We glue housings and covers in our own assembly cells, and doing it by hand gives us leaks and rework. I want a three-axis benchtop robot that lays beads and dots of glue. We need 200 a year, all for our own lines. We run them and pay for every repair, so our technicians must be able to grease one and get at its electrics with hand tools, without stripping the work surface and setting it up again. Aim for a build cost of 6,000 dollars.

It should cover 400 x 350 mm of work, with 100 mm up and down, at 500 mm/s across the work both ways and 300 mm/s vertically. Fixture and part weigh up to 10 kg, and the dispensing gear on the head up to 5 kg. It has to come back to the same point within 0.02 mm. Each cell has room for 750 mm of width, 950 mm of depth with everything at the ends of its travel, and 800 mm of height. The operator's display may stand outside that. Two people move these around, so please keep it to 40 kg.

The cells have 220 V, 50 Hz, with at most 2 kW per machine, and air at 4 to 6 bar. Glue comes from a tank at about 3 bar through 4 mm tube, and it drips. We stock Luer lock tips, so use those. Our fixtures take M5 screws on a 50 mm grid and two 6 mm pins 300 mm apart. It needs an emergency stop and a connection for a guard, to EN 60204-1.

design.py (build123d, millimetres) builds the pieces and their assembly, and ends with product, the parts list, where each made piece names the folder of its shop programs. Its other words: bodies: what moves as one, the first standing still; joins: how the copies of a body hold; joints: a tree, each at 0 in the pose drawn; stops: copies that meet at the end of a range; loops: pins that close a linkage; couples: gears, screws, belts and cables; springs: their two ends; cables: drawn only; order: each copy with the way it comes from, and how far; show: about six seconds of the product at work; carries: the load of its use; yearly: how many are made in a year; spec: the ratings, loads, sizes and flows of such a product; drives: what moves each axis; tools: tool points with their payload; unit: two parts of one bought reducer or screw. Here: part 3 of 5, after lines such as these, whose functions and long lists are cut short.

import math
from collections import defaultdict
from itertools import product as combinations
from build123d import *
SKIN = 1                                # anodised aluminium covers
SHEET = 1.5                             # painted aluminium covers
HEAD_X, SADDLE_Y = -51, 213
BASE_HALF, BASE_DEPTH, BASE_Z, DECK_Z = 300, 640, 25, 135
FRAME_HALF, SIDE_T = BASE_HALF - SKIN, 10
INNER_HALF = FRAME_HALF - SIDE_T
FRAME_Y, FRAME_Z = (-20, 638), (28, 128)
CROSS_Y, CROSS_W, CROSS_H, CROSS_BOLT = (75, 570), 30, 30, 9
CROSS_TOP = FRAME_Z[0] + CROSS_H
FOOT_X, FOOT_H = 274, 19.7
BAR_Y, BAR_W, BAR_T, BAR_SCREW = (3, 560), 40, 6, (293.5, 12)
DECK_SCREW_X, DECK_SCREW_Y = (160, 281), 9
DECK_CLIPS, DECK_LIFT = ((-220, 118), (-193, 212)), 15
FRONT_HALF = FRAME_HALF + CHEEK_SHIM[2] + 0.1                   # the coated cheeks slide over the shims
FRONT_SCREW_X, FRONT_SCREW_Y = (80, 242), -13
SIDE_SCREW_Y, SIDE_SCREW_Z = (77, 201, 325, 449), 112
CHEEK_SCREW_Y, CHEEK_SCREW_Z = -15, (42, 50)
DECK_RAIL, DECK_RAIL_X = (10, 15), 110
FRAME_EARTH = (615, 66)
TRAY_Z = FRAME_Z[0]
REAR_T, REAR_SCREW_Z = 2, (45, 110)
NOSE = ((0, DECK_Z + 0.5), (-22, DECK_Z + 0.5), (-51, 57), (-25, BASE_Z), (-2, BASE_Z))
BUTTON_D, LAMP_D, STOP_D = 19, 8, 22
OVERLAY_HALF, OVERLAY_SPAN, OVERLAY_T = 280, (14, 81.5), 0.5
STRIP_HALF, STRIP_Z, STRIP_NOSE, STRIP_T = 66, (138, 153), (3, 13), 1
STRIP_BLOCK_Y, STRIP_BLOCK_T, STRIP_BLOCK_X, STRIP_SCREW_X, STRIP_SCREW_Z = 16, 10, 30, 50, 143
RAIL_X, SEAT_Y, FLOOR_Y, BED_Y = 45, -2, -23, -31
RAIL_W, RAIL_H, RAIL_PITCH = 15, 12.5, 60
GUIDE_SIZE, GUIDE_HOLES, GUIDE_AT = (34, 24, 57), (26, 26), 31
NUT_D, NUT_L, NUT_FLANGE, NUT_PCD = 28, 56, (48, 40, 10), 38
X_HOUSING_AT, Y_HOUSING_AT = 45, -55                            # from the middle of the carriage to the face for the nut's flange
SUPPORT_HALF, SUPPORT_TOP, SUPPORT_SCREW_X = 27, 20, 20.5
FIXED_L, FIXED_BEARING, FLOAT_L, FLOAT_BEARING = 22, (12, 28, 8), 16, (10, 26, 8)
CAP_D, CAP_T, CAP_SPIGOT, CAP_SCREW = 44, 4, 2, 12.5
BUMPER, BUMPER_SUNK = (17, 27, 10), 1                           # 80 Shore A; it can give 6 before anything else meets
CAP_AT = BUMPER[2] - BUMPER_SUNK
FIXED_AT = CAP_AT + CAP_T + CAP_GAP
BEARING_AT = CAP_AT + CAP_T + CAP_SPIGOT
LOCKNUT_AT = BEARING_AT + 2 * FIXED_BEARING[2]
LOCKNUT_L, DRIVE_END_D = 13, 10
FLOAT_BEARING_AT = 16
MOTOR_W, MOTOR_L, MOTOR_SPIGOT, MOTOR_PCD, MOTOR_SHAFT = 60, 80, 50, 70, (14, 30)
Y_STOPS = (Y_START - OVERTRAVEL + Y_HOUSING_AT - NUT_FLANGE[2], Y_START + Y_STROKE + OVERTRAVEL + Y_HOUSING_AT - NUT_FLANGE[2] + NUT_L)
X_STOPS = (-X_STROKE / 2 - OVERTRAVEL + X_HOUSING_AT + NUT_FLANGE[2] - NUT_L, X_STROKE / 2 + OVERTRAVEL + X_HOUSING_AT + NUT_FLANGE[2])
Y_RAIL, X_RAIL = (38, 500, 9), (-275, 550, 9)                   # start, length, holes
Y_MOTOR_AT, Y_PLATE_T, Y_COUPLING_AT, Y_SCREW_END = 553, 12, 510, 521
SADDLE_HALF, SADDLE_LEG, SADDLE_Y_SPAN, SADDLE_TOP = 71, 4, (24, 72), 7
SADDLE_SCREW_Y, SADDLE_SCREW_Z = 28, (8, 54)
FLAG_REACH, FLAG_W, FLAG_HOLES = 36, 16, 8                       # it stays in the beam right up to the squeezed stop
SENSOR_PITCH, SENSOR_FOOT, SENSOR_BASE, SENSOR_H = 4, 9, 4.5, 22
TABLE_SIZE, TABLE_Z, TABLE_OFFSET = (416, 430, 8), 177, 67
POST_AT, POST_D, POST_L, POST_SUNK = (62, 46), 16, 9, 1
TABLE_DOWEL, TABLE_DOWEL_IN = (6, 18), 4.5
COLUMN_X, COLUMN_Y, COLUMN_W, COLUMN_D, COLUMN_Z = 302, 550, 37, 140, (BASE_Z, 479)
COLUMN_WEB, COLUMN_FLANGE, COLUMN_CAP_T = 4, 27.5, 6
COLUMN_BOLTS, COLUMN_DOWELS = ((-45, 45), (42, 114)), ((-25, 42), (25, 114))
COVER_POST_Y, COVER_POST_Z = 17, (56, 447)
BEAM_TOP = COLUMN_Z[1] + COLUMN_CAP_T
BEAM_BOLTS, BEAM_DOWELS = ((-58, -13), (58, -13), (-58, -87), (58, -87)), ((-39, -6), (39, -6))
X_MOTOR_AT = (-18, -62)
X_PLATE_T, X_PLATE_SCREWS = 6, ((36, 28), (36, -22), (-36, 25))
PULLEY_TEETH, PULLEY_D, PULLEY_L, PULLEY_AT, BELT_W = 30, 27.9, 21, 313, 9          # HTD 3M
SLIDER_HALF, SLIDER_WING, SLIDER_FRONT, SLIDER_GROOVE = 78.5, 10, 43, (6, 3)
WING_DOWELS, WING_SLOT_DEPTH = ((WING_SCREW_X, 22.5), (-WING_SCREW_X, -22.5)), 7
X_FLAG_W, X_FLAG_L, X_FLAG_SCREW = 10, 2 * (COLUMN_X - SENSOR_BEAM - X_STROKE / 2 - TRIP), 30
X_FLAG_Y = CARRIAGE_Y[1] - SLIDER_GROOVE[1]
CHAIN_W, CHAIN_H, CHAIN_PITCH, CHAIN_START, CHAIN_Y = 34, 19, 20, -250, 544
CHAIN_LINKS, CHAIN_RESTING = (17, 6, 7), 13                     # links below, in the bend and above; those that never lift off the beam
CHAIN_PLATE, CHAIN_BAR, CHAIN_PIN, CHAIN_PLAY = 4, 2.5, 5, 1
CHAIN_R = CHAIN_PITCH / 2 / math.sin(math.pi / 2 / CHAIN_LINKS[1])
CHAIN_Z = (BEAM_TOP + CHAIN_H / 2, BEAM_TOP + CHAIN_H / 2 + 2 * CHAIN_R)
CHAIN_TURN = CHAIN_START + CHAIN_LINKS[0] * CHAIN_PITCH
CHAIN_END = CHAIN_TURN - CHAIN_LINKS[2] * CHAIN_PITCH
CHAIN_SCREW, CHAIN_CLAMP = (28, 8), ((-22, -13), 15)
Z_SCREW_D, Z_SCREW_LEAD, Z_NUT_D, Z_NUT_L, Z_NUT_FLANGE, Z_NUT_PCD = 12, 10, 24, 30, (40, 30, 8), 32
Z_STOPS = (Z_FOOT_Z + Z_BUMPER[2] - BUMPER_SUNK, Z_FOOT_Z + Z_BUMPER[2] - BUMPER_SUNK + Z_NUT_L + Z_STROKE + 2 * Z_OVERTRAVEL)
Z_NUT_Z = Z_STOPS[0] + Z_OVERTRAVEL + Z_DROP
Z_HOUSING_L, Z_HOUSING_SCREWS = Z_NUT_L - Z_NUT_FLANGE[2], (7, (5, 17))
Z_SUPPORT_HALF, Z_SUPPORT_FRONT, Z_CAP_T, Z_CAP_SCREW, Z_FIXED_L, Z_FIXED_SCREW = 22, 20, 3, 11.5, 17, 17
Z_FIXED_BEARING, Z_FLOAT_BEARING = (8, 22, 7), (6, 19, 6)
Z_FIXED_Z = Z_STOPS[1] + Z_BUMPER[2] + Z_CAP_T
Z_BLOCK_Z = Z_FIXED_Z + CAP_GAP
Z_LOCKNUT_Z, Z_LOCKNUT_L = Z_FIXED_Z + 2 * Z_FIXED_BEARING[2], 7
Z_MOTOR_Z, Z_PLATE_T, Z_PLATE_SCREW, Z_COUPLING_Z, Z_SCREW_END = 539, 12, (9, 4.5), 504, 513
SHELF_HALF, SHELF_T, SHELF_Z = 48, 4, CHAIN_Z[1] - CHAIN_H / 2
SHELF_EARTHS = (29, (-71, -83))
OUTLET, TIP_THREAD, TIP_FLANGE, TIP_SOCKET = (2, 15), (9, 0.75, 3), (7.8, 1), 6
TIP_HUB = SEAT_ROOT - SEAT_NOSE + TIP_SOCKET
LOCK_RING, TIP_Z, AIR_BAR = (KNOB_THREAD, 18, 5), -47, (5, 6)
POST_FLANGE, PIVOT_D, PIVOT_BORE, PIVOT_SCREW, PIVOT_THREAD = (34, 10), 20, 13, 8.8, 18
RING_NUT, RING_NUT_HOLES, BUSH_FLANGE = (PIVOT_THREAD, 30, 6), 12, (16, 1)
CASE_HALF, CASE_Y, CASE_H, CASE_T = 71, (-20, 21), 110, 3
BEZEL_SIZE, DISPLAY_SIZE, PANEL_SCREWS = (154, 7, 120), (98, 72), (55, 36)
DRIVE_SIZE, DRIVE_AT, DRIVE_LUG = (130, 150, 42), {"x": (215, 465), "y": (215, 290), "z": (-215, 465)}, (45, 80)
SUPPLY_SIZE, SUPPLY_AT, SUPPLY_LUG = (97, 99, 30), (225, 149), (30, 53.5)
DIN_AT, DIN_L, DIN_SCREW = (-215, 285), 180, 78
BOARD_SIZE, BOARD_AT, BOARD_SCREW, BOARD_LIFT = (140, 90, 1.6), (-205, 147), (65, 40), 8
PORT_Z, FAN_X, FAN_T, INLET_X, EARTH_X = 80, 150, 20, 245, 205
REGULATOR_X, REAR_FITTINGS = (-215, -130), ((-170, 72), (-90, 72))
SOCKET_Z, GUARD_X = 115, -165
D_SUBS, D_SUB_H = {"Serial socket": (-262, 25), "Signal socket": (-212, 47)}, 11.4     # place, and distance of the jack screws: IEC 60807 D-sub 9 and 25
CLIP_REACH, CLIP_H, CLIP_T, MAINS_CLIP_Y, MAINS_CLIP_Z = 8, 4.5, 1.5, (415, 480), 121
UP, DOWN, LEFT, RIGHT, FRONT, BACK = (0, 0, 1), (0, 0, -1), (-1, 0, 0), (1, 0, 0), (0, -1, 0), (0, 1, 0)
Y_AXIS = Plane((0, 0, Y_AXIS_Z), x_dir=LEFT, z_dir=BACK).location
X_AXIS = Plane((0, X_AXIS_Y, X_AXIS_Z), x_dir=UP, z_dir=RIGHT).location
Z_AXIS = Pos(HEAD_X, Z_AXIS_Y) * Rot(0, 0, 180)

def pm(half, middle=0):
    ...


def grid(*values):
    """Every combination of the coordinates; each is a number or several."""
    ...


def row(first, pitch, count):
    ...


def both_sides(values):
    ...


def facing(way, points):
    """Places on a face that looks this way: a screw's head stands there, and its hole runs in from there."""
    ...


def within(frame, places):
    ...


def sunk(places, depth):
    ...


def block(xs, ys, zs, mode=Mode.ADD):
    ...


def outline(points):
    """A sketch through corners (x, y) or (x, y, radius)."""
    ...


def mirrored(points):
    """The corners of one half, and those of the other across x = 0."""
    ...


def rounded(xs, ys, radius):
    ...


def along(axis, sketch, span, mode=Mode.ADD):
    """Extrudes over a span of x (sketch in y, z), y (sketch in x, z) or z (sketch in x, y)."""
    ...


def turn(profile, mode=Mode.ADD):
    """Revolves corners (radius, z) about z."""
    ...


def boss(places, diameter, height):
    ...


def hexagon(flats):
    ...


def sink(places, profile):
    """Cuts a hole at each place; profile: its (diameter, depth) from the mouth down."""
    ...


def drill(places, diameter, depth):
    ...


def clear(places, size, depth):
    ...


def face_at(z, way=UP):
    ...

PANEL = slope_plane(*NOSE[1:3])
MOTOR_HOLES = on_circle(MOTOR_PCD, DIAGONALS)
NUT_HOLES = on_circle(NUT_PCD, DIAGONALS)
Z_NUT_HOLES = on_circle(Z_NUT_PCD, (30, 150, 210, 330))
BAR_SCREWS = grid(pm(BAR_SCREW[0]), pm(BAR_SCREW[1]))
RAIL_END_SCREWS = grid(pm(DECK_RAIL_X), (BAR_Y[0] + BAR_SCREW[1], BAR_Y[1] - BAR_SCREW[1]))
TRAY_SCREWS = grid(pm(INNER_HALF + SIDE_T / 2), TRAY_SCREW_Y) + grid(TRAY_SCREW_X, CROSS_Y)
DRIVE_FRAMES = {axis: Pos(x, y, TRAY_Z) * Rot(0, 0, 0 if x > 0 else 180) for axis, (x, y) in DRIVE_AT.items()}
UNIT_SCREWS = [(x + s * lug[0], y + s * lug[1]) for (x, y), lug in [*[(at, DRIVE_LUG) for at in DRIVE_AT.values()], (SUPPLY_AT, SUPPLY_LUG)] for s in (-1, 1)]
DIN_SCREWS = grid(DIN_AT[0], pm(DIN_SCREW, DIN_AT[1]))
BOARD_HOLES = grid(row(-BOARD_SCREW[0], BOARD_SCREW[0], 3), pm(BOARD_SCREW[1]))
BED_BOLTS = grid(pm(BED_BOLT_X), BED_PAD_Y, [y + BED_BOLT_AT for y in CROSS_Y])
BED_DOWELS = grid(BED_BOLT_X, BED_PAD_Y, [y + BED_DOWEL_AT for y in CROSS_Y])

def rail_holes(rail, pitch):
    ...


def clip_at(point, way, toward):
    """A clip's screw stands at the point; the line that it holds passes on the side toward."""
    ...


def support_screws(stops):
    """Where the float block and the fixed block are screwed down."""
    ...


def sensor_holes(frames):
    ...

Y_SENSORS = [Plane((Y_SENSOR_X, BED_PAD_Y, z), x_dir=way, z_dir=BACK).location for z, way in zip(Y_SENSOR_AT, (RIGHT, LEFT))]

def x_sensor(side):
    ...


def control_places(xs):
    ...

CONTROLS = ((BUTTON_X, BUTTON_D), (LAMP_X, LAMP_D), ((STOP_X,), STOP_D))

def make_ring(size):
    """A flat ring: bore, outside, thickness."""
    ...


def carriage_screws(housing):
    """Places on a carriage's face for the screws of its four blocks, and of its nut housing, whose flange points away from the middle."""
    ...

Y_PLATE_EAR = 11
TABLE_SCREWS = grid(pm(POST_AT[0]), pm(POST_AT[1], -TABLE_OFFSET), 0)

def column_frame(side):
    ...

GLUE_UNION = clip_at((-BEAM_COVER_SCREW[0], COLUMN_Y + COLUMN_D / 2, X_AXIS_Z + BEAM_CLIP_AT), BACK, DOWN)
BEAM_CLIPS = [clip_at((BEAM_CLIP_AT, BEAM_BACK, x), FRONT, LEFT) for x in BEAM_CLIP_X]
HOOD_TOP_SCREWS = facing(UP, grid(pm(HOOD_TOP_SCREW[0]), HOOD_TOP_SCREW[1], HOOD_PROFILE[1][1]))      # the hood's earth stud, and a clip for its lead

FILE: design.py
def make_ball_nut(screw, diameter, length, flange, holes, size):
    """z = 0 is the flange's face toward the housing. The flange has a DIN 3405 flush nipple in its flat and another in its face."""
    with BuildPart() as nut:
        turn([(screw / 2 + 0.05, -flange[2]), (flange[0] / 2, -flange[2]), (flange[0] / 2, 0), (diameter / 2, 0), (diameter / 2, length - flange[2]), (screw / 2 + 0.05, length - flange[2])])
        block(pm(flange[0]), pm(flange[1] / 2), pm(length), Mode.INTERSECT)
        clear(facing(UP, [(x, y, 0) for x, y in holes]), size, flange[2])
        sink(facing(FRONT, [(0, -flange[1] / 2, -flange[2] / 2)]) + facing(DOWN, [(math.hypot(*holes[0]), 0, -flange[2])]), [(5.5, 0), (1.5, 2)])
    return nut.part


def make_locknut(size, nose, flats, length):
    with BuildPart() as nut:
        boss(face_at(0), nose, length)
        along("z", hexagon(flats), (0.45 * length, length))
        drill(face_at(length), size, length)
    return nut.part


def make_circlip(groove, outside, thickness):
    with BuildPart() as clip:
        add(make_ring((groove, outside, thickness)))
        block(pm(1), (0, outside), (0, thickness), Mode.SUBTRACT)
    return clip.part


def make_coupling(diameter, length, bores):
    """Two clamp hubs and a bellows."""
    radius, hub = diameter / 2, 0.34 * length
    bellows = [(radius - 1 - 2 * (k % 2 == 0), hub + (length - 2 * hub) * k / 6) for k in range(7)]
    with BuildPart() as coupling:
        turn([(bores[0] / 2, 0), (radius, 0), (radius, hub), *bellows, (radius, length - hub), (radius, length), (bores[1] / 2, length), (bores[1] / 2, hub), (bores[0] / 2, hub)])
        for z, side in ((0, 1), (length - hub + 1, -1)):
            block((0, side * radius), pm(0.5), (z, z + hub - 1), Mode.SUBTRACT)
    return coupling.part


def make_motor(width, length, spigot, holes, shaft, sockets):
    """The case of an AC servo, flange at z = 0; sockets: (x, z) of the power and the encoder plug on its +y side."""
    half, flange = width / 2, width / 10
    cut = math.hypot(*holes[0]) * math.sqrt(2) - 6 - half
    with BuildPart() as case:
        along("z", rounded(pm(half), pm(half), 3), (-flange, 0))
        along("z", outline(mirrored([(cut, half), (half, cut), (half, -cut), (cut, -half)])), (-length, -flange))
        boss(face_at(0), spigot, 2.5)
        for x, z in sockets:
            block(pm(6.5, x), (half, half + 8), pm(7, z))
        clear(facing(UP, [(x, y, 0) for x, y in holes]), 4, flange)
        turn([(0, 2.5), *[(r + 0.05, z) for r, z in rotor_profile(length, shaft, 0.1)], (0, -0.7 * length - 0.1)], Mode.SUBTRACT)
    return case.part


def rotor_profile(length, shaft, play=0):
    """From the spigot inward: the shaft and its magnets."""
    radius, front, rear = shaft[0] / 2, play - 0.15 * length, -0.5 * length - play
    return [(radius, 2.5), (radius, front), (2 * radius, front), (2 * radius, rear), (radius, rear), (radius, -0.7 * length - play)]


def make_rotor(length, shaft):
    with BuildPart() as rotor:
        turn([(0, shaft[1]), (shaft[0] / 2 - 0.5, shaft[1]), (shaft[0] / 2, shaft[1] - 0.5), *rotor_profile(length, shaft)[1:], (0, -0.7 * length)])
        block((shaft[0] / 2 - 0.5, shaft[0]), pm(shaft[0]), (5, shaft[1]), Mode.SUBTRACT)
    return rotor.part


def make_pulley(hole):
    with BuildPart() as pulley:
        turn([(hole / 2, 0), (11.5, 0), (11.5, 8), (16, 8), (16, 9), (PULLEY_D / 2, 9), (PULLEY_D / 2, PULLEY_L - 1), (16, PULLEY_L - 1), (16, PULLEY_L), (hole / 2, PULLEY_L)])
        with BuildSketch(Plane.XY.offset(9)), PolarLocations(PULLEY_D / 2 - 0.3, PULLEY_TEETH):
            Circle(0.95)
        extrude(amount=PULLEY_L - 10, mode=Mode.SUBTRACT)
        drill(facing(RIGHT, [(11.5, 0, 4)]), 4, 10)
    return pulley.part


def make_belt():
    """The belt's back; its teeth lie in the pulleys' grooves."""
    with BuildPart() as belt:
        with BuildSketch():
            for diameter, mode in ((PULLEY_D + 2.6, Mode.ADD), (PULLEY_D, Mode.SUBTRACT)):
                SlotCenterPoint([v / 2 for v in X_MOTOR_AT], X_MOTOR_AT, diameter, mode=mode)
        extrude(amount=BELT_W)
    return belt.part


def make_sensor():
    with BuildPart() as sensor:
        block(pm(6.7), (-3, SENSOR_FOOT + 4), (0, SENSOR_BASE))
        block(pm(6.7), pm(3), (0, SENSOR_H))
        block(pm(2.5), pm(3), (SENSOR_BASE, SENSOR_H), Mode.SUBTRACT)
        drill(facing(UP, grid(pm(SENSOR_PITCH), SENSOR_FOOT, SENSOR_BASE)), 3.2, SENSOR_BASE)
    return sensor.part


def chain_pins(x=0):
    """The chain's pins with the head x from where it stands. They lie a pitch apart on the lower run, the bend and the upper run."""
    def on_path(run):
        angle = min(max(run / CHAIN_R, 0), math.pi)
        return (turn_x + CHAIN_R * math.sin(angle) - abs(run - angle * CHAIN_R), CHAIN_Z[0] + CHAIN_R * (1 - math.cos(angle)))

    turn_x = CHAIN_TURN + x / 2
    for _ in range(3):
        run, pins = CHAIN_START - turn_x, [(CHAIN_START, CHAIN_Z[0])]
        for _ in range(sum(CHAIN_LINKS)):
            for _ in range(4):
                run += CHAIN_PITCH - math.dist(on_path(run), pins[-1])
            pins.append(on_path(run))
        turn_x += (CHAIN_END + x - pins[-1][0]) / 2
    return pins


def chain_slopes(x=0):
    """How far each link is turned up from the beam."""
    pins = chain_pins(x)
    return [math.degrees(math.atan2(abs(b[1] - a[1]), b[0] - a[0])) for a, b in zip(pins, pins[1:])]


def chain_bends(x=0):
    """The angle at the first pin of each link."""
    slopes = chain_slopes(x)
    return [b - a for a, b in zip([0, *slopes], slopes)]


def chain_cheeks(pin, corners, inner):
    """A pair of side plates that end round a pin at (x, z): the inner ones carry it, the outer ones have its hole."""
    half, lap = CHAIN_W / 2, CHAIN_W / 2 - CHAIN_PLATE / 2
    low, high = (half - CHAIN_PLATE, lap - 0.1) if inner else (lap + 0.1, half)
    for side in (-1, 1):
        middle = facing((0, side, 0), [(pin[0], side * low, pin[1])])
        along("y", outline(corners), sorted((side * low, side * high)))
        boss(middle, CHAIN_H, high - low)
        if inner:
            boss(middle, CHAIN_PIN, half - low - 0.8)
        else:
            drill(sunk(middle, low - high), CHAIN_PIN + 0.2, high - low)


def make_chain_link():
    """26 x 14 inside. Stops within the side plates hold it between straight and the bend's 30 degrees; they are not drawn."""
    half, rise, waist = CHAIN_W / 2, CHAIN_H / 2, pm(0.3, CHAIN_PITCH / 2)
    with BuildPart() as link:
        block(waist, pm(half), pm(rise))
        block(pm(6, CHAIN_PITCH / 2), pm(half - CHAIN_PLATE - 0.1), pm(rise))
        block((0, CHAIN_PITCH), pm(half - CHAIN_PLATE - 0.1), pm(rise - CHAIN_BAR), Mode.SUBTRACT)
        block((4, waist[0]), pm(half - CHAIN_PLATE), (rise - CHAIN_BAR, rise))
        block((4, waist[0]), pm(half - CHAIN_PLATE), (-rise, CHAIN_BAR - rise))
        for pin, root, inner in ((0, waist[0], True), (CHAIN_PITCH, waist[1], False)):
            chain_cheeks((pin, 0), [(pin, -rise), (root, -rise), (root, rise), (pin, rise)], inner)
    return link.part


def make_chain_bracket(inner):
    """z = 0 lies on what it is screwed to; the chain's end pin is at x = 0. Its split clamp grips each line in a rubber-lined way of its own."""
    half, (span, height), tail = CHAIN_W / 2, CHAIN_CLAMP, -CHAIN_SCREW[0] - 5
    with BuildPart() as bracket:
        chain_cheeks((0, CHAIN_H / 2), [(span[0], 0), (0, 0), (0, CHAIN_H), (-5, CHAIN_H - 1.5), (span[0], 4)], inner)
        block((tail, span[1]), pm(half), (0, 1))
        block(span, pm(half - 1.9), (0, height))
        for d, _, lane, _ in HEAD_LINES.values():
            drill(facing(RIGHT, [(span[1], lane, CHAIN_H / 2)]), d, span[1] - span[0])
        clear(facing(UP, grid(-CHAIN_SCREW[0], pm(CHAIN_SCREW[1]), 1)), 4, 1)
    return bracket.part


def clip_foot():
    block((-4, CLIP_REACH), pm(4), (0, CLIP_T))
    clear(face_at(CLIP_T), 3, CLIP_T)


def make_clip(d):
    """The line runs along y, and snaps in from above."""
    with BuildPart() as clip:
        clip_foot()
        block(pm(d / 2 + 1.2, CLIP_REACH), pm(4), (0, CLIP_H + d / 2))
        drill(facing(BACK, [(CLIP_REACH, 4, CLIP_H)]), d, 8)
        block(pm(0.4 * d, CLIP_REACH), pm(4), (CLIP_H, CLIP_H + d), Mode.SUBTRACT)
    return clip.part


UNION_HALF, UNION_SOCKET = 15, 11


def make_glue_union():
    with BuildPart() as union:
        clip_foot()
        boss(facing(BACK, [(CLIP_REACH, -UNION_HALF, CLIP_H)]), 2 * CLIP_H - 0.4, 2 * UNION_HALF)
        for side in (-1, 1):
            sink(facing((0, side, 0), [(CLIP_REACH, side * UNION_HALF, CLIP_H)]), [(4.05, 0), (4.05, UNION_SOCKET), (2.5, UNION_SOCKET), (2.5, UNION_HALF)])
    return union.part


D_SUB_DEPTH, GUARD_DEPTH = 14, 18


def make_d_sub(name):
    """z = 0 lies on the panel's inside; the shell stands out through it."""
    half = D_SUBS[name][1] / 2
    with BuildPart() as plug:
        along("z", rounded(pm(half + 3), pm(6.3), 1), (-4.5, 0))
        along("z", rounded(pm(half - 3), pm(5.4), 2), (-D_SUB_DEPTH, 0))
        along("z", outline(mirrored([(half - 4.2, 4, 2), (half - 5.6, -4, 2)])), (0, 6))
        drill(facing(UP, grid(pm(half), 0, 0)), 3, 4.5)
    return plug.part


def make_jack_screw():
    with BuildPart() as screw:
        along("z", hexagon(5), (0, 4))
        boss(face_at(0, DOWN), 3, 6)
        drill(face_at(4), 2.3, 3.5)
    return screw.part


def make_guard_socket():
    """IEC 61076-2-101 M12, with the bridging plug that stands in it while no guard is fitted."""
    with BuildPart() as plug:
        along("z", hexagon(14), (0, 4))
        turn([(0, -GUARD_DEPTH), (5, -GUARD_DEPTH), (5, -10), (6, -10), (6, 4), (7.2, 4), (7.2, 16), (5.5, 18), (5.5, 30, 2), (0, 30)])
    return plug.part


PANEL_T = SHEET + OVERLAY_T


def make_push_button():
    with BuildPart() as button:
        turn([(0, -32), (7, -32), (7, -22), (BUTTON_D / 2, -22), (BUTTON_D / 2, 0), (11, 0), (11, 1), (9.5, 2.5), (7.6, 2.5), (7.6, 1.5), (7.2, 1.5), (7.2, 4), (5, 4.6), (0, 4.6)])
    return button.part


def make_lamp():
    with BuildPart() as lamp:
        turn([(0, -18), (LAMP_D / 2, -18), (LAMP_D / 2, 0), (5.2, 0), (5.2, 2), (4, 4), (2.6, 4), (2.4, 3), (1.5, 5), (0, 5.4)])
    return lamp.part


def make_stop_switch():
    with BuildPart() as switch:
        turn([(0, -42), (10.5, -42), (10.5, -14), (STOP_D / 2, -14), (STOP_D / 2, 0), (14.5, 0), (14.5, 5), (12, 7), (12, 12), (0, 12)])
    return switch.part


def make_stop_head():
    with BuildPart() as head:
        turn([(0, 12), (13, 12), (17.5, 19), (17.5, 26, 2), (12, 28), (0, 28)])
    return head.part


def make_touch_panel():
    """z = 0 is the middle of the display, y = 0 the back of the bezel."""
    (width, thickness, height), depth = BEZEL_SIZE, CASE_Y[1] - CASE_Y[0] - CASE_T
    with BuildPart() as panel:
        along("y", rounded(pm(width / 2), pm(height / 2), 2), (-thickness, 0))
        block(pm(CASE_HALF - 4), pm(7, 7), pm(CASE_H / 2 - 9))
        boss(facing(BACK, grid(pm(PANEL_SCREWS[0]), 0, pm(PANEL_SCREWS[1]))), 8, depth)
        block(pm(8), (14, 26), (0, 14))                                     # the socket for supply and data
        drill(facing(BACK, grid(pm(PANEL_SCREWS[0]), depth, pm(PANEL_SCREWS[1]))), 3, 8)
        for offset, margin in ((thickness, 12), (thickness - 3.5, 0)):
            with BuildSketch(Plane.XZ.offset(offset)):
                Rectangle(DISPLAY_SIZE[0] + margin * 1.3, DISPLAY_SIZE[1] + margin)
        loft(mode=Mode.SUBTRACT)
        add(make_display(), mode=Mode.SUBTRACT)
    return panel.part


def make_display():
    with BuildPart() as glass:
        block(pm(DISPLAY_SIZE[0] / 2 + 3), (-3.5, -2), pm(DISPLAY_SIZE[1] / 2 + 3))
    return glass.part


def unit_on_lugs(size, lug):
    block(pm(size[0] / 2), pm(size[1] / 2), (0, size[2]))
    for side in (-1, 1):
        block(pm(12, side * lug[0]), (0, side * (lug[1] + 5)), (0, 2))
        clear(facing(UP, [(side * lug[0], side * lug[1], 2)]), 4, 2)


DRIVE_PLUGS = {"mains": -58, "control": -29, "interlock": 0, "motor": 29, "encoder": 58}


def make_servo_drive():
    width, length, height = DRIVE_SIZE
    with BuildPart() as drive:
        unit_on_lugs(DRIVE_SIZE, DRIVE_LUG)
        for x in row(-10, 9, 8):
            block(pm(2.5, x), pm(length), (height - 12, height), Mode.SUBTRACT)       # the heat sink's fins
        for y in DRIVE_PLUGS.values():
            block((-width / 2 - 10, 0), pm(11, y), (14, 28))
    return drive.part

def make_supply():
    with BuildPart() as supply:
        unit_on_lugs(SUPPLY_SIZE, SUPPLY_LUG)
        block((-SUPPLY_SIZE[0] / 2 - 10, 0), pm(35), (4, 20))               # the terminal strip
    return supply.part


def make_din_rail():
    """IEC 60715 top hat rail, 35 x 7.5."""
    with BuildPart() as rail:
        along("y", outline(mirrored([(13.5, 0), (13.5, 6.5), (17.5, 6.5), (17.5, 7.5), (12.5, 7.5), (12.5, 1)])), pm(DIN_L / 2))
        clear(facing(UP, grid(0, pm(DIN_SCREW), 1)), 4, 1)
    return rail.part


# length across the rail, width along it, height; and the place along the rail
DIN_UNITS = {"PLC": ((90, 76, 60), -47), "Safety relay": ((90, 22.5, 70), 4), "Contactor": ((60, 36, 58), 35), "Mains terminals": ((60, 36, 45), 72)}


def make_din_unit(name):
    """Its foot hooks under both lips of the rail; its terminals lie on a step along each side."""
    length, width, height = DIN_UNITS[name][0]
    with BuildPart() as unit:
        step = [(length / 2, 4), (length / 2, 0.65 * height), (length / 2 - 14, 0.65 * height), (length / 2 - 14, height)]
        along("y", outline(mirrored([(17.55, 7.5), (17.55, 6.45), (17, 6.45), (18.5, 4), *step])), pm(width / 2))
    return unit.part


def make_mains_inlet():
    """z = 0 lies on the panel's outside."""
    with BuildPart() as inlet:
        along("z", rounded(pm(26), pm(24), 4), (0, 2.5))
        block(pm(23.5), pm(13.8), (-42, 0))
        along("z", outline([(-21, -9), (-21, 4), (-16, 9), (-2, 9), (3, 4), (3, -9)]), (-14, 2.5), Mode.SUBTRACT)
        for x, y in ((-16, -2), (-9, 2), (-2, -2)):
            block(pm(1, x), pm(2, y), (-14, -1))
        block((5, 10), pm(11), (2.5, 4))                                    # the fuse drawer
        block((12, 22), pm(9), (2.5, 6.5))                                  # the rocker
        clear(facing(UP, grid(0, pm(20), 2.5)), 3, 2.5)
    return inlet.part


def make_earth_lug():
    with BuildPart() as lug:
        add(make_ring((4.3, 9, 0.8)))
        block(pm(2), (-9, -3), (0, 0.8))
        block(pm(2), (-14, -8), (0, 3.6))
    return lug.part


def make_fan():
    with BuildPart() as fan:
        along("z", rounded(pm(30), pm(30), 4), (0, FAN_T))
        drill(face_at(FAN_T), 57, FAN_T)
        boss(face_at(2), 25, 18)
        with Locations((0, 0, 10)), PolarLocations(19.5, 7), Locations(Rot(35, 0, 0)):
            Box(16, 14, 1)
        with Locations((0, 0, 19)), PolarLocations(20.5, 4, start_angle=45):
            Box(18, 3, 2)
        drill(facing(DOWN, grid(pm(25), pm(25), 0)), 4.3, FAN_T)
    return fan.part


def make_regulator():
    """z = 0 lies on the panel's inside; the knob stands outside."""
    with BuildPart() as regulator:
        along("z", rounded(pm(16), pm(16), 5), (-34, 0))
        turn([(0, 0), (10, 0), (10, 9), (8, 9), (8, 11), (9.5, 11), (9, 26, 1), (0, 26)])
        boss(facing(DOWN, grid(pm(8), pm(8), -34)), 9, 6)
    return regulator.part


def make_bulkhead():
    with BuildPart() as union:
        along("z", hexagon(14), (0, 5))
        turn([(0, -18), (6, -18), (6, 0), (4.5, 5), (4.5, 9), (0, 9)])
        drill(face_at(9), 4.05, 27)
    return union.part


def make_hood_fitting():
    """A bulkhead fitting for 4 mm tube; its inner end is an elbow toward +x."""
    with BuildPart() as fitting:
        along("z", hexagon(13), (0, 5))
        turn([(0, -14), (4.5, -14), (4.5, -6.5), (5, -6.5), (5, 0), (3.2, 5), (3.2, 18), (4.5, 18), (4.5, 28), (0, 28)])
        drill(face_at(28), 4.05, 39)
        drill(facing(RIGHT, [(5, 0, -10)]), 4.05, 5)
    return fitting.part


def make_cable_bush():
    """Its flange is shut in under the post."""
    (flange, height), tube = BUSH_FLANGE, PIVOT_BORE / 2 - 0.15
    with BuildPart() as bush:
        turn([(4.5, height, 0.4), (flange / 2, height), (flange / 2, 0), (tube, 0), (tube, -COLUMN_CAP_T), (4.5, -COLUMN_CAP_T, 1)])
    return bush.part


def make_solenoid():
    with BuildPart() as valve:
        block(pm(7.5), pm(15), (0, 28))
        block(pm(7.5), pm(24), (0, 3))
        boss(facing(UP, [(0, 7, 28)]), 8, 6)
        boss(facing(RIGHT, [(7.5, -7, 10)]), 8, 6)
        clear(facing(UP, grid(0, pm(20), 3)), 3, 3)
    return valve.part


def make_junction_box():
    with BuildPart() as box:
        block(pm(11), pm(10), (0, 14))
        block(pm(19), pm(4), (0, 3))
        clear(facing(UP, grid(pm(15), 0, 3)), 3, 3)
    return box.part


ELBOW_OUT, ELBOW_UP = 9, 15


def make_elbow():
    """M5 stud toward -z, tube toward +y."""
    with BuildPart() as elbow:
        along("z", hexagon(8), (0, 3))
        turn([(0, -4), (2.5, -4), (2.5, 3), (3.5, 3), (3.5, ELBOW_OUT + 3.5, 1), (0, ELBOW_OUT + 3.5)])
        boss(facing(BACK, [(0, 0, ELBOW_OUT)]), 6, ELBOW_UP)
        boss(facing(BACK, [(0, ELBOW_UP - 9, ELBOW_OUT)]), 8.5, 9)
        drill(face_at(-4, DOWN), 2.2, ELBOW_OUT + 5)
        sink(facing(BACK, [(0, ELBOW_UP, ELBOW_OUT)]), [(4.05, 0), (4.05, 8), (2.4, 8), (2.4, ELBOW_UP)])
    return elbow.part


def make_breather():
    with BuildPart() as plug:
        turn([(0.5, -3), (1.5, -3), (1.5, 0), (3, 0), (3, 1.2), (2.2, 2), (0.5, 2)])
    return plug.part


def make_tip():
    """A Luer socket with its flange, and a tapered nozzle."""
    hub, (flange, thickness), mouth = TIP_HUB, TIP_FLANGE, 2 + 0.03 * TIP_SOCKET
    with BuildPart() as tip:
        turn([(mouth, hub), (flange / 2, hub), (flange / 2, hub - thickness), (3, hub - thickness), (2.7, hub - 8), (1.7, hub - 9), (0.75, TIP_Z), (0.4, TIP_Z), (1.1, hub - 8), (mouth - 0.03 * 7, hub - 7)])
    return tip.part


# ======== Where each copy goes, in the order of assembly

PLACES, BODIES, JOINS = defaultdict(list), defaultdict(list), []
SCREW_NAMES = {"ISO4762": "Cap screw", "ISO7380": "Button screw", "ISO10642": "Countersunk screw", "ISO4026": "Set screw"}
CAP, BUTTON, FLAT, GRUB = SCREW_NAMES
SCREWS = {}
FLIP = Rot(0, 180, 0)


def place(name, places, body="frame"):
    """Adds copies of a piece to a body, and gives their names."""
    names = []
    for location in places if isinstance(places, list) else [places]:
        PLACES[name].append(location)
        names.append(f"{name}-{len(PLACES[name])}")
    BODIES[body] += names
    return names


def way_of(frame, way=UP):
    return [round(v, 4) + 0.0 for v in (frame * Pos(way)).position - frame.position]


def step(names, way, travel):
    return [{"put": names, "from": list(way), "travel": travel}]


def put(name, places, way, travel, body="frame"):
    return step(place(name, places, body), way, travel)


def first(name, location, body="frame"):
    return [{"put": place(name, location, body)}]


def group(name, steps, way, travel):
    return [{"group": name, "steps": steps}, *step(["@" + name], way, travel)]


def inserted(name, places, travel, body="frame", way=UP):
    """Copies that each go in along their own axis."""
    by_way = defaultdict(list)
    for location, copy in zip(places, place(name, places, body)):
        by_way[tuple(way_of(location, way))].append(copy)
    return [s for direction, names in by_way.items() for s in step(names, direction, travel)]


def screws(standard, size, length, places, body="frame"):
    name = f"{SCREW_NAMES[standard]} M{size}x{length}"
    SCREWS[name] = (standard, size, length)
    return inserted(name, places, length + 10, body)


def last(name, count=1):
    """The names of the copies of a piece that were placed last."""
    return [f"{name}-{k + 1}" for k in range(len(PLACES[name]))][-count:]


def join(names, other, kind):
    JOINS.extend([name, other, kind] for name in names)


def bearing(name, location, way, fixed, turning):
    return step(place(f"{name} outer ring", location, fixed) + place(f"{name} inner ring", location, turning), way, 30)


def dowels(diameter, length, places, into, body="frame"):
    name = f"Dowel {diameter}x{length}"
    steps = inserted(name, places, length + 10, body)
    join(last(name, len(places)), into, "press")
    return steps


def sensors(places, body="frame"):
    return inserted("Photo sensor", places, 30, body) + screws(CAP, 3, 8, sunk(sensor_holes(places), -SENSOR_BASE), body)


def clips(name, places, body="frame"):
    """Clips that are screwed to tapped holes."""
    return inserted(name, places, 15, body) + screws(BUTTON, 3, 6, sunk(places, -CLIP_T), body)


def earth_lugs(places, body="frame"):
    return inserted("Earth lug", places, 20, body) + inserted("Toothed washer", sunk(places, -0.8), 20, body)


def guide_steps(axis, frame, rail, at, body):
    """The master rail goes against its shoulder first; the blocks are run on from the end, with their nipples outward."""
    steps, up = [], way_of(frame, BACK)
    for x in pm(RAIL_X):
        steps += put(f"{axis} rail", frame * Pos(x, SEAT_Y, rail[0]), up, 40)
        steps += screws(CAP, 4, 16, within(frame, facing(BACK, grid(x, SEAT_Y + RAIL_H - 5.3, rail_holes(rail, RAIL_PITCH)))))
    for z in pm(GUIDE_AT, at)[::-1]:
        steps += put(f"{axis} guide block", [frame * Pos(x, SEAT_Y, z) * (FLIP if z < at else Location()) for x in pm(RAIL_X)], way_of(frame, DOWN), z - rail[0] + 90, body)
    return steps


def screw_steps(axis, frame, stops, at, housing, body):
    """The ball screw is built aside with its nut and both supports, and lowered into the trough. The nut's flange is tightened last, with the carriage run to the fixed end."""
    rotor, ahead, behind = f"{axis.lower()} screw", way_of(frame), way_of(frame, DOWN)
    nut = frame * Pos(0, 0, at + housing) * (FLIP if housing > 0 else Location())
    fixed, floating = frame * Pos(0, 0, stops[1]), frame * Pos(0, 0, stops[0])
    steps = [{"put": place(f"{axis} ball screw", frame, rotor) + place(f"{axis} ball nut", nut, body)}]
    shaft = last(f"{axis} ball screw")[0]
    steps += put("Nut housing", nut, way_of(nut), 620, body)
    steps += screws(BUTTON, 5, 20, within(nut, facing(DOWN, [(x, y, -NUT_FLANGE[2]) for x, y in NUT_HOLES])), body)
    support = first("Fixed block", fixed * Pos(0, 0, FIXED_AT))
    for z in (BEARING_AT + FIXED_BEARING[2], BEARING_AT):
        support += bearing("Bearing 7001", fixed * Pos(0, 0, z), behind, "frame", rotor)
    support += put("Bearing cap", fixed * Pos(0, 0, CAP_AT), behind, 20)
    support += screws(FLAT, 3, 10, within(fixed, facing(DOWN, grid(pm(CAP_SCREW), pm(CAP_SCREW), CAP_AT))))
    support += put("Bumper", fixed, behind, 20)
    join(last("Bumper"), last("Bearing cap")[0], "glue")
    steps += group(f"{axis} fixed support", support, ahead, 100)
    steps += put("Locknut M12", fixed * Pos(0, 0, LOCKNUT_AT), ahead, 60, rotor)
    support = first("Float block", floating * Pos(0, 0, -CAP_AT - FLOAT_L)) + put("Bumper", floating * Pos(0, 0, -BUMPER[2]), ahead, 20)
    join(last("Bumper"), last("Float block")[0], "glue")
    steps += group(f"{axis} float support", support, behind, 60)
    seat = floating * Pos(0, 0, -FLOAT_BEARING_AT - FLOAT_BEARING[2])
    steps += bearing("Bearing 6000", seat, behind, "frame", rotor)
    steps += put("Circlip 10", seat * Pos(0, 0, -1), behind, 15, rotor)
    join(last("Bearing 7001 inner ring", 2) + last("Bearing 6000 inner ring"), shaft, "press")
    join(last("Circlip 10"), shaft, "snap")
    heads = facing(BACK, grid(pm(SUPPORT_SCREW_X), SUPPORT_TOP - 5.5, support_screws(stops)))
    return group(f"{axis} screw", steps, way_of(frame, BACK), 80) + screws(CAP, 5, 45, within(frame, heads))


def carriage_steps(name, frame, housing, body):
    on_blocks, on_nut = carriage_screws(housing)
    return (put(name, frame, way_of(frame, BACK), 60, body) + screws(CAP, 4, 10, within(frame, sunk(on_blocks, 4.5)), body)
            + screws(CAP, 5, 16, within(frame, sunk(on_nut, 5.5)), body))


def motor_steps(motor, location, holes, flange, length, way, fixed, turning):
    """An AC servo goes onto its plate, and is screwed from the motor's side."""
    return (step(place(f"{motor} case", location, fixed) + place(f"{motor} rotor", location, turning), way, 60)
            + screws(CAP, 4, length, within(location, facing(DOWN, [(x, y, -flange) for x, y in holes])), fixed))


def side_name(side):
    return "Right" if side > 0 else "Left"


FRAME_LUG = Plane((INNER_HALF, *FRAME_EARTH), x_dir=UP, z_dir=LEFT).location
MAINS_CLIPS = [clip_at((INNER_HALF, y, MAINS_CLIP_Z), LEFT, DOWN) for y in MAINS_CLIP_Y]


def frame_steps():
    steps = first("Cross member", Pos(0, CROSS_Y[0], FRAME_Z[0])) + put("Left side plate", Pos(-INNER_HALF, 0), LEFT, 30)
    steps += put("Cross member", Pos(0, CROSS_Y[1], FRAME_Z[0]), RIGHT, 30) + put("Right side plate", Pos(INNER_HALF, 0), RIGHT, 30)
    for side in (-1, 1):
        steps += screws(FLAT, 6, 20, facing((side, 0, 0), [(side * FRAME_HALF, y + dy, CROSS_TOP - CROSS_H / 2) for y, dy in grid(CROSS_Y, pm(CROSS_BOLT))]))
    return steps + earth_lugs([FRAME_LUG]) + screws(CAP, 4, 10, sunk([FRAME_LUG], -1.3)) + clips("Cable clip", MAINS_CLIPS)


def tray_steps():
    """The electrics are mounted and wired on the tray, which then goes under the frame."""
    under = TRAY_Z - SHEET
    steps = first("Floor tray", Pos(0, 0, TRAY_Z)) + inserted("Clinch nut", facing(DOWN, [(x, y, under) for x, y in UNIT_SCREWS + DIN_SCREWS]), 10)
    steps += put("Standoff", [Pos(BOARD_AT[0] + x, BOARD_AT[1] + y, under) for x, y in BOARD_HOLES], DOWN, 20)
    join(last("Clinch nut", len(UNIT_SCREWS + DIN_SCREWS)) + last("Standoff", len(BOARD_HOLES)), "Floor tray-1", "press")
    steps += put("Servo drive", list(DRIVE_FRAMES.values()), UP, 60) + put("Power supply", Pos(*SUPPLY_AT, TRAY_Z), UP, 60)
    steps += screws(CAP, 4, 6, facing(UP, [(x, y, TRAY_Z + 2) for x, y in UNIT_SCREWS]))
    steps += put("DIN rail", Pos(*DIN_AT, TRAY_Z), UP, 60) + screws(BUTTON, 4, 6, facing(UP, [(x, y, TRAY_Z + 1) for x, y in DIN_SCREWS]))
    for name, (_, y) in DIN_UNITS.items():
        steps += put(name, Pos(DIN_AT[0], DIN_AT[1] + y, TRAY_Z), UP, 80)
        join(last(name), "DIN rail-1", "snap")
    steps += put("Interface board", Pos(*BOARD_AT, under + BOARD_LIFT), UP, 60)
    steps += screws(BUTTON, 3, 6, facing(UP, [(BOARD_AT[0] + x, BOARD_AT[1] + y, under + BOARD_LIFT + BOARD_SIZE[2]) for x, y in BOARD_HOLES]))
    feet = grid(pm(FOOT_X), CROSS_Y)
    return (group("electrics", steps, DOWN, 100) + screws(BUTTON, 4, 8, facing(DOWN, [(x, y, under) for x, y in TRAY_SCREWS]))
            + put("Foot nut", [Pos(x, y, FOOT_H) for x, y in feet], DOWN, 30) + put("Foot", [Pos(x, y) for x, y in feet], DOWN, 50))


def y_steps():
    steps = first("Y bed", Y_AXIS) + guide_steps("Y", Y_AXIS, Y_RAIL, SADDLE_Y, "table") + screw_steps("Y", Y_AXIS, Y_STOPS, SADDLE_Y, Y_HOUSING_AT, "table")
    steps += put("Y coupling", Y_AXIS * Pos(0, 0, Y_COUPLING_AT), BACK, 100, "y screw")
    plate = Y_AXIS * Pos(0, 0, Y_MOTOR_AT)
    steps += put("Y motor plate", plate, BACK, 60) + screws(CAP, 5, 20, within(plate, facing(BACK, grid(pm(RAIL_X), Y_PLATE_EAR, -Y_PLATE_T / 2))))
    steps += motor_steps("Servo 200 W", plate * FLIP, MOTOR_HOLES, MOTOR_W / 10, 16, BACK, "frame", "y screw")
    join(["Y ball screw-1", "Servo 200 W rotor-1"], "Y coupling-1", "clamp")
    steps += carriage_steps("Y carriage", Y_AXIS * Pos(0, 0, SADDLE_Y), Y_HOUSING_AT, "table") + sensors(within(Y_AXIS, Y_SENSORS))
    pins = [s for k, (x, _, y) in enumerate(BED_DOWELS, 1) for s in dowels(6, 16, [Pos(-x, y, CROSS_TOP - 9)], f"Cross member-{k}")]
    return pins + group("Y unit", steps, UP, 120) + screws(CAP, 6, 16, within(Y_AXIS, facing(BACK, BED_BOLTS)))


def strip_steps():
    bar_top, saddle = FRAME_Z[1] + BAR_T, Y_AXIS * Pos(0, 0, SADDLE_Y)
    grate = first("Deck rail", Pos(-DECK_RAIL_X, 0, bar_top)) + put("Deck bar", [Pos(0, y, FRAME_Z[1]) for y in BAR_Y], UP, 30) + put("Deck rail", Pos(DECK_RAIL_X, 0, bar_top), DOWN, 30)
    grate += screws(FLAT, 3, 12, facing(UP, [(x, y, bar_top) for x, y in RAIL_END_SCREWS]))
    steps = group("deck bars", grate, UP, 30) + screws(FLAT, 3, 12, facing(UP, [(x, y + dy, bar_top) for y in BAR_Y for x, dy in BAR_SCREWS]))
    steps += put("Strip block", [Pos(0, y + STRIP_BLOCK_Y, bar_top) for y in BAR_Y], UP, 30)
    steps += screws(CAP, 3, 20, facing(UP, grid(pm(STRIP_BLOCK_X), [y + STRIP_BLOCK_Y for y in BAR_Y], STRIP_Z[1] - STRIP_T - 3.5)))
    steps += put("Cover strip", Location(), UP, 40) + screws(BUTTON, 3, 6, facing(UP, grid(pm(STRIP_SCREW_X), BAR_Y[1] + STRIP_BLOCK_Y, STRIP_Z[1])))
    for side in (-1, 1):
        steps += screws(BUTTON, 3, 6, facing((side, 0, 0), [(side * STRIP_HALF, BAR_Y[0] + STRIP_BLOCK_Y + 1, STRIP_SCREW_Z)]))
    steps += put("Saddle", saddle, UP, 80, "table")
    steps += put("Flag", saddle * Plane((-SADDLE_HALF, SADDLE_SCREW_Y, 0), x_dir=UP, z_dir=LEFT).location, UP, 90, "table")
    for side, z in grid((-1, 1), both_sides(SADDLE_SCREW_Z)):
        flag = SKIN if side < 0 and abs(z) == FLAG_HOLES else 0
        steps += screws(CAP, 4, 12, within(saddle, facing((side, 0, 0), [(side * (SADDLE_HALF + flag), SADDLE_SCREW_Y, z)])), "table")
    return steps


def beam_steps():
    slider = X_AXIS * Pos(0, 0, HEAD_X)
    steps = first("Beam", X_AXIS) + guide_steps("X", X_AXIS, X_RAIL, HEAD_X, "head") + screw_steps("X", X_AXIS, X_STOPS, HEAD_X, X_HOUSING_AT, "head")
    steps += carriage_steps("X slider", slider, X_HOUSING_AT, "head") + put("X flag", slider * Pos(0, X_FLAG_Y), FRONT, 30, "head")
    steps += screws(BUTTON, 3, 6, within(slider, facing(BACK, grid(0, X_FLAG_Y + SKIN, pm(X_FLAG_SCREW)))), "head")
    steps += dowels(4, 12, within(slider, facing(BACK, [(x, SLIDER_FRONT - 6, z) for x, z in WING_DOWELS])), "X slider-1", "head")
    for side in (-1, 1):
        steps += dowels(4, 12, within(X_AXIS, facing((0, 0, side), [(x, y, side * (COLUMN_X - 8)) for x, y in BEAM_DOWELS])), "Beam-1")
    return steps + clips("Tube clip", within(X_AXIS, BEAM_CLIPS))


def column_steps(side):
    """The shim hangs on the side plate's dowels, and the column goes onto them from the side."""
    out, column = (side, 0, 0), column_frame(side)
    steps = dowels(6, 16, within(column, facing(out, [(side * (COLUMN_WEB - 16), y, z) for y, z in COLUMN_DOWELS])), f"{side_name(side)} side plate-1")
    steps += put("Column shim", column * Pos(min(0, -side * (COLUMN_X - FRAME_HALF)), 0), out, 20)
    steps += group(f"{side_name(side)} column", first(f"{side_name(side)} column", column) + sensors([column * x_sensor(side)]), out, 60)
    steps += screws(CAP, 8, 16, within(column, facing(out, grid(side * COLUMN_WEB, *COLUMN_BOLTS))))
    steps += put("Window liner", column * Rot(0, 0, 90 - 90 * side) * Pos(COLUMN_WEB, 0), out, 40)
    join(last("Window liner"), f"{side_name(side)} column-1", "glue")
    return steps + inserted("Cover post", within(column, facing(out, grid(side * COLUMN_WEB, pm(COVER_POST_Y), COVER_POST_Z))), 40)


def beam_bolts(side):
    return screws(CAP, 6, 16, within(X_AXIS, facing((0, 0, side), [(x, y, side * (COLUMN_X + COLUMN_WEB)) for x, y in BEAM_BOLTS])))


def bridge_steps():
    """The left column stands first, the beam goes onto it by its dowels, and the right column closes the frame."""
    steps = column_steps(-1) + group("beam", beam_steps(), RIGHT, 30) + beam_bolts(-1) + column_steps(1) + beam_bolts(1)
    plate = X_AXIS * Pos(*X_MOTOR_AT, COLUMN_X + COLUMN_WEB)
    motor = first("X motor plate", plate) + motor_steps("Servo 200 W", plate * Rot(0, 0, 90), MOTOR_HOLES, MOTOR_W / 10, 12, LEFT, "frame", "x motor")
    steps += group("X motor", motor, RIGHT, 120) + screws(CAP, 4, 10, within(plate, facing(UP, [(x, y, X_PLATE_T) for x, y in X_PLATE_SCREWS])))
    for name, at, spin, shaft, body in (("Screw pulley", (0, 0), 0, DRIVE_END_D, "x screw"), ("Motor pulley", X_MOTOR_AT, 90, MOTOR_SHAFT[0], "x motor")):
        pulley = X_AXIS * Pos(*at, PULLEY_AT) * Rot(0, 0, spin)
        steps += put(name, pulley, RIGHT, 40, body) + screws(GRUB, 4, 5, within(pulley, facing(RIGHT, [(shaft / 2 + 4.5, 0, 4)])), body)
    return steps + [{"put": place("Belt", X_AXIS * Pos(0, 0, PULLEY_AT + 10)), "in_place": "wound"}] + clips("Glue union", [GLUE_UNION])


def panel_part(name, nut, places, thickness):
    """A part that goes through a panel from the outside, and its nut."""
    return inserted(name, places, 50) + inserted(nut, [p * Pos(0, 0, -thickness) * FLIP for p in places], 40)


EARTH_LUG = Plane((EARTH_X, FRAME_Y[1], PORT_Z), x_dir=RIGHT, z_dir=FRONT).location
STOP_CLIPS = [clip_at((x, y, DECK_Z - SKIN), DOWN, toward) for (x, y), toward in zip(DECK_CLIPS, (RIGHT, LEFT))]


def clips_under(places, thickness, body="frame"):
    """Clips inside a cover; their screws come through from outside."""
    outside = [place * Pos(0, 0, -thickness) * FLIP for place in places]
    return inserted("Tube clip", places, 15, body) + screws(BUTTON, 3, 6, outside, body) + inserted("Clip nut", sunk(places, -CLIP_T), 10, body)


def clip_outside(location, body):
    """A clip on a cover, with its nut inside."""
    return clips("Tube clip", [location], body) + inserted("Clip nut", [location * Pos(0, 0, -SHEET) * FLIP], 10, body)


def shell_steps():
    outside = FRAME_Y[1] + REAR_T
    rear = first("Rear panel", Pos(0, FRAME_Y[1]))
    rear += put("Mains inlet", Plane((INLET_X, outside, PORT_Z), x_dir=LEFT, z_dir=BACK).location, BACK, 60)
    rear += screws(BUTTON, 3, 8, facing(BACK, grid(INLET_X, outside + 2.5, pm(20, PORT_Z)))) + inserted("Inlet nut", facing(FRONT, grid(INLET_X, FRAME_Y[1], pm(20, PORT_Z))), 10)
    rear += put("Fan", Plane((FAN_X, FRAME_Y[1], PORT_Z), x_dir=RIGHT, z_dir=FRONT).location, FRONT, 30)
    rear += screws(BUTTON, 4, 30, facing(BACK, grid(pm(25, FAN_X), outside, pm(25, PORT_Z)))) + inserted("Fan nut", facing(FRONT, grid(pm(25, FAN_X), FRAME_Y[1] - FAN_T, pm(25, PORT_Z))), 15)
    rear += screws(BUTTON, 4, 10, facing(BACK, [(EARTH_X, outside, PORT_Z)]))
    rear += earth_lugs([EARTH_LUG]) + put("Earth nut", EARTH_LUG * Pos(0, 0, 1.3), FRONT, 20)
    for name, x in zip(("Filter regulator", "Tank regulator"), REGULATOR_X):
        rear += put(name, Plane((x, FRAME_Y[1], PORT_Z), x_dir=LEFT, z_dir=BACK).location, FRONT, 40) + put("Regulator nut", facing(BACK, [(x, outside, PORT_Z)]), BACK, 40)
    rear += panel_part("Bulkhead union", "Union nut", facing(BACK, [(x, outside, z) for x, z in REAR_FITTINGS]), REAR_T)
    rear += panel_part("Guard socket", "Union nut", facing(BACK, [(GUARD_X, outside, SOCKET_Z)]), REAR_T)
    for name, (x, pitch) in D_SUBS.items():
        rear += put(name, Plane((x, FRAME_Y[1], SOCKET_Z), x_dir=LEFT, z_dir=BACK).location, FRONT, 20) + inserted("Jack screw", facing(BACK, grid(pm(pitch / 2, x), outside, SOCKET_Z)), 15)
    steps = group("rear panel", rear, BACK, 70) + screws(BUTTON, 3, 8, facing(BACK, grid(pm(INNER_HALF + SIDE_T / 2), outside, REAR_SCREW_Z)))
    for side in (-1, 1):
        name = f"{side_name(side)} deck"
        deck = first(name, Location()) + (clips_under(STOP_CLIPS, SKIN) if side < 0 else [])
        steps += [{"group": name, "steps": deck}, {"put": ["@" + name], "path": [[0, 0, DECK_LIFT], [0, -700, 0]]}]
        steps += screws(BUTTON, 3, 6, facing(UP, [(side * x, y + DECK_SCREW_Y, DECK_Z) for x, y in grid(DECK_SCREW_X, BAR_Y)]) + facing((side, 0, 0), grid(side * BASE_HALF, SIDE_SCREW_Y, SIDE_SCREW_Z)))
    for side in (-1, 1):
        steps += inserted("Cheek shim", facing((side, 0, 0), grid(side * FRAME_HALF, CHEEK_SCREW_Y, CHEEK_SCREW_Z)), 10)
        join(last("Cheek shim", 2), f"{side_name(side)} side plate-1", "glue")
    front = first("Front panel", Location())
    for side in (-1, 1):
        front += put("Front cheek", Pos(side * (FRONT_HALF + SHEET / 2), 0), (side, 0, 0), 20)
    join(last("Front cheek", 2), "Front panel-1", "weld")                   # TIG, ground flush
    front += put("Overlay", PANEL.location, way_of(PANEL.location), 20)
    join(["Overlay-1"], "Front panel-1", "glue")
    buttons, lamps, stop = (sunk(control_places(xs), -OVERLAY_T) for xs, _ in CONTROLS)
    front += panel_part("Push button", "Button nut", buttons, PANEL_T) + panel_part("Lamp", "Lamp nut", lamps, PANEL_T)
    front += step(place("Emergency stop", stop) + place("Emergency stop head", stop), way_of(PANEL.location), 60) + inserted("Stop nut", [stop[0] * Pos(0, 0, -PANEL_T) * FLIP], 50)
    steps += group("front", front, FRONT, 70) + screws(BUTTON, 3, 6, facing(UP, grid(both_sides(FRONT_SCREW_X), BAR_Y[0] + FRONT_SCREW_Y, NOSE[0][1])))
    for side in (-1, 1):
        steps += screws(BUTTON, 3, 8, facing((side, 0, 0), grid(side * (FRONT_HALF + SHEET), CHEEK_SCREW_Y, CHEEK_SCREW_Z)))
    return steps


def table_steps():
    table = Pos(0, SADDLE_Y + TABLE_OFFSET, TABLE_Z)
    steps = dowels(*TABLE_DOWEL, [table * Pos(x, -TABLE_OFFSET, TABLE_DOWEL_IN - TABLE_SIZE[2] - TABLE_DOWEL[1]) for x in pm(POST_AT[0])], "Saddle-1", "table")
    steps += put("Table post", [table * Pos(x, y, -TABLE_SIZE[2] - POST_L) for x, y, _ in TABLE_SCREWS], UP, 20, "table")
    return steps + put("Table", table, UP, 30, "table") + screws(CAP, 5, 18, within(table, sunk(facing(UP, TABLE_SCREWS), 5)), "table")


def z_screw_steps():
    nut = Z_AXIS * Pos(0, 0, Z_NUT_Z + Z_HOUSING_L) * FLIP
    steps = [{"put": place("Z ball screw", Z_AXIS, "z screw") + place("Z ball nut", nut, "slide")}]
    steps += put("Z nut housing", Z_AXIS * Pos(0, 0, Z_NUT_Z), DOWN, 90, "slide")
    steps += screws(BUTTON, 4, 16, within(nut, facing(DOWN, [(x, y, -Z_NUT_FLANGE[2]) for x, y in Z_NUT_HOLES])), "slide")
    block_at = Z_AXIS * Pos(0, 0, Z_FIXED_Z)
    support = first("Z fixed block", Z_AXIS * Pos(0, 0, Z_BLOCK_Z), "head")
    for z in (Z_FIXED_BEARING[2], 0):
        support += bearing("Bearing 708", block_at * Pos(0, 0, z), DOWN, "head", "z screw")
    support += put("Z bearing cap", block_at * Pos(0, 0, -Z_CAP_T), DOWN, 20, "head")
    support += screws(FLAT, 3, 8, within(block_at, facing(DOWN, grid(pm(Z_CAP_SCREW), pm(Z_CAP_SCREW), -Z_CAP_T))), "head")
    support += put("Z bumper", Z_AXIS * Pos(0, 0, Z_STOPS[1]), DOWN, 20, "head")
    join(last("Z bumper"), "Z bearing cap-1", "glue")
    steps += group("Z fixed support", support, UP, 60) + put("Locknut M8", Z_AXIS * Pos(0, 0, Z_LOCKNUT_Z), UP, 30, "z screw")
    return steps + put("Z coupling", Z_AXIS * Pos(0, 0, Z_COUPLING_Z), UP, 30, "z screw")


SHELF_LUGS = [Z_AXIS * Pos(x, y, SHELF_Z) * Rot(0, 0, 90) for x, y in grid(*SHELF_EARTHS)]
HOOD_LUG, HOOD_CLIP = (Z_AXIS * place * Pos(0, 0, -SHEET) * FLIP * Rot(0, 0, angle) for place, angle in zip(HOOD_TOP_SCREWS, (-90, -90)))
CHAIN_FRAMES = [Pos(x, CHAIN_Y, z) * Rot(0, -slope, 0) for (x, z), slope in zip(chain_pins(), chain_slopes())]
CHAIN_BODIES = ["frame" if k < CHAIN_RESTING else f"link {k + 1}" for k in range(sum(CHAIN_LINKS))]


def chain_steps():
    steps = []
    for name, end, body in (("Fixed chain end", Pos(CHAIN_START, CHAIN_Y, BEAM_TOP), "frame"), ("Moving chain end", Pos(CHAIN_END, CHAIN_Y, SHELF_Z), "head")):
        steps += put(name, end, UP, 30, body) + screws(BUTTON, 4, 6, within(end, facing(UP, grid(-CHAIN_SCREW[0], pm(CHAIN_SCREW[1]), 1))), body)
    return steps + [{"put": place("Chain link", frame, body), "in_place": "opened"} for frame, body in zip(CHAIN_FRAMES, CHAIN_BODIES)]
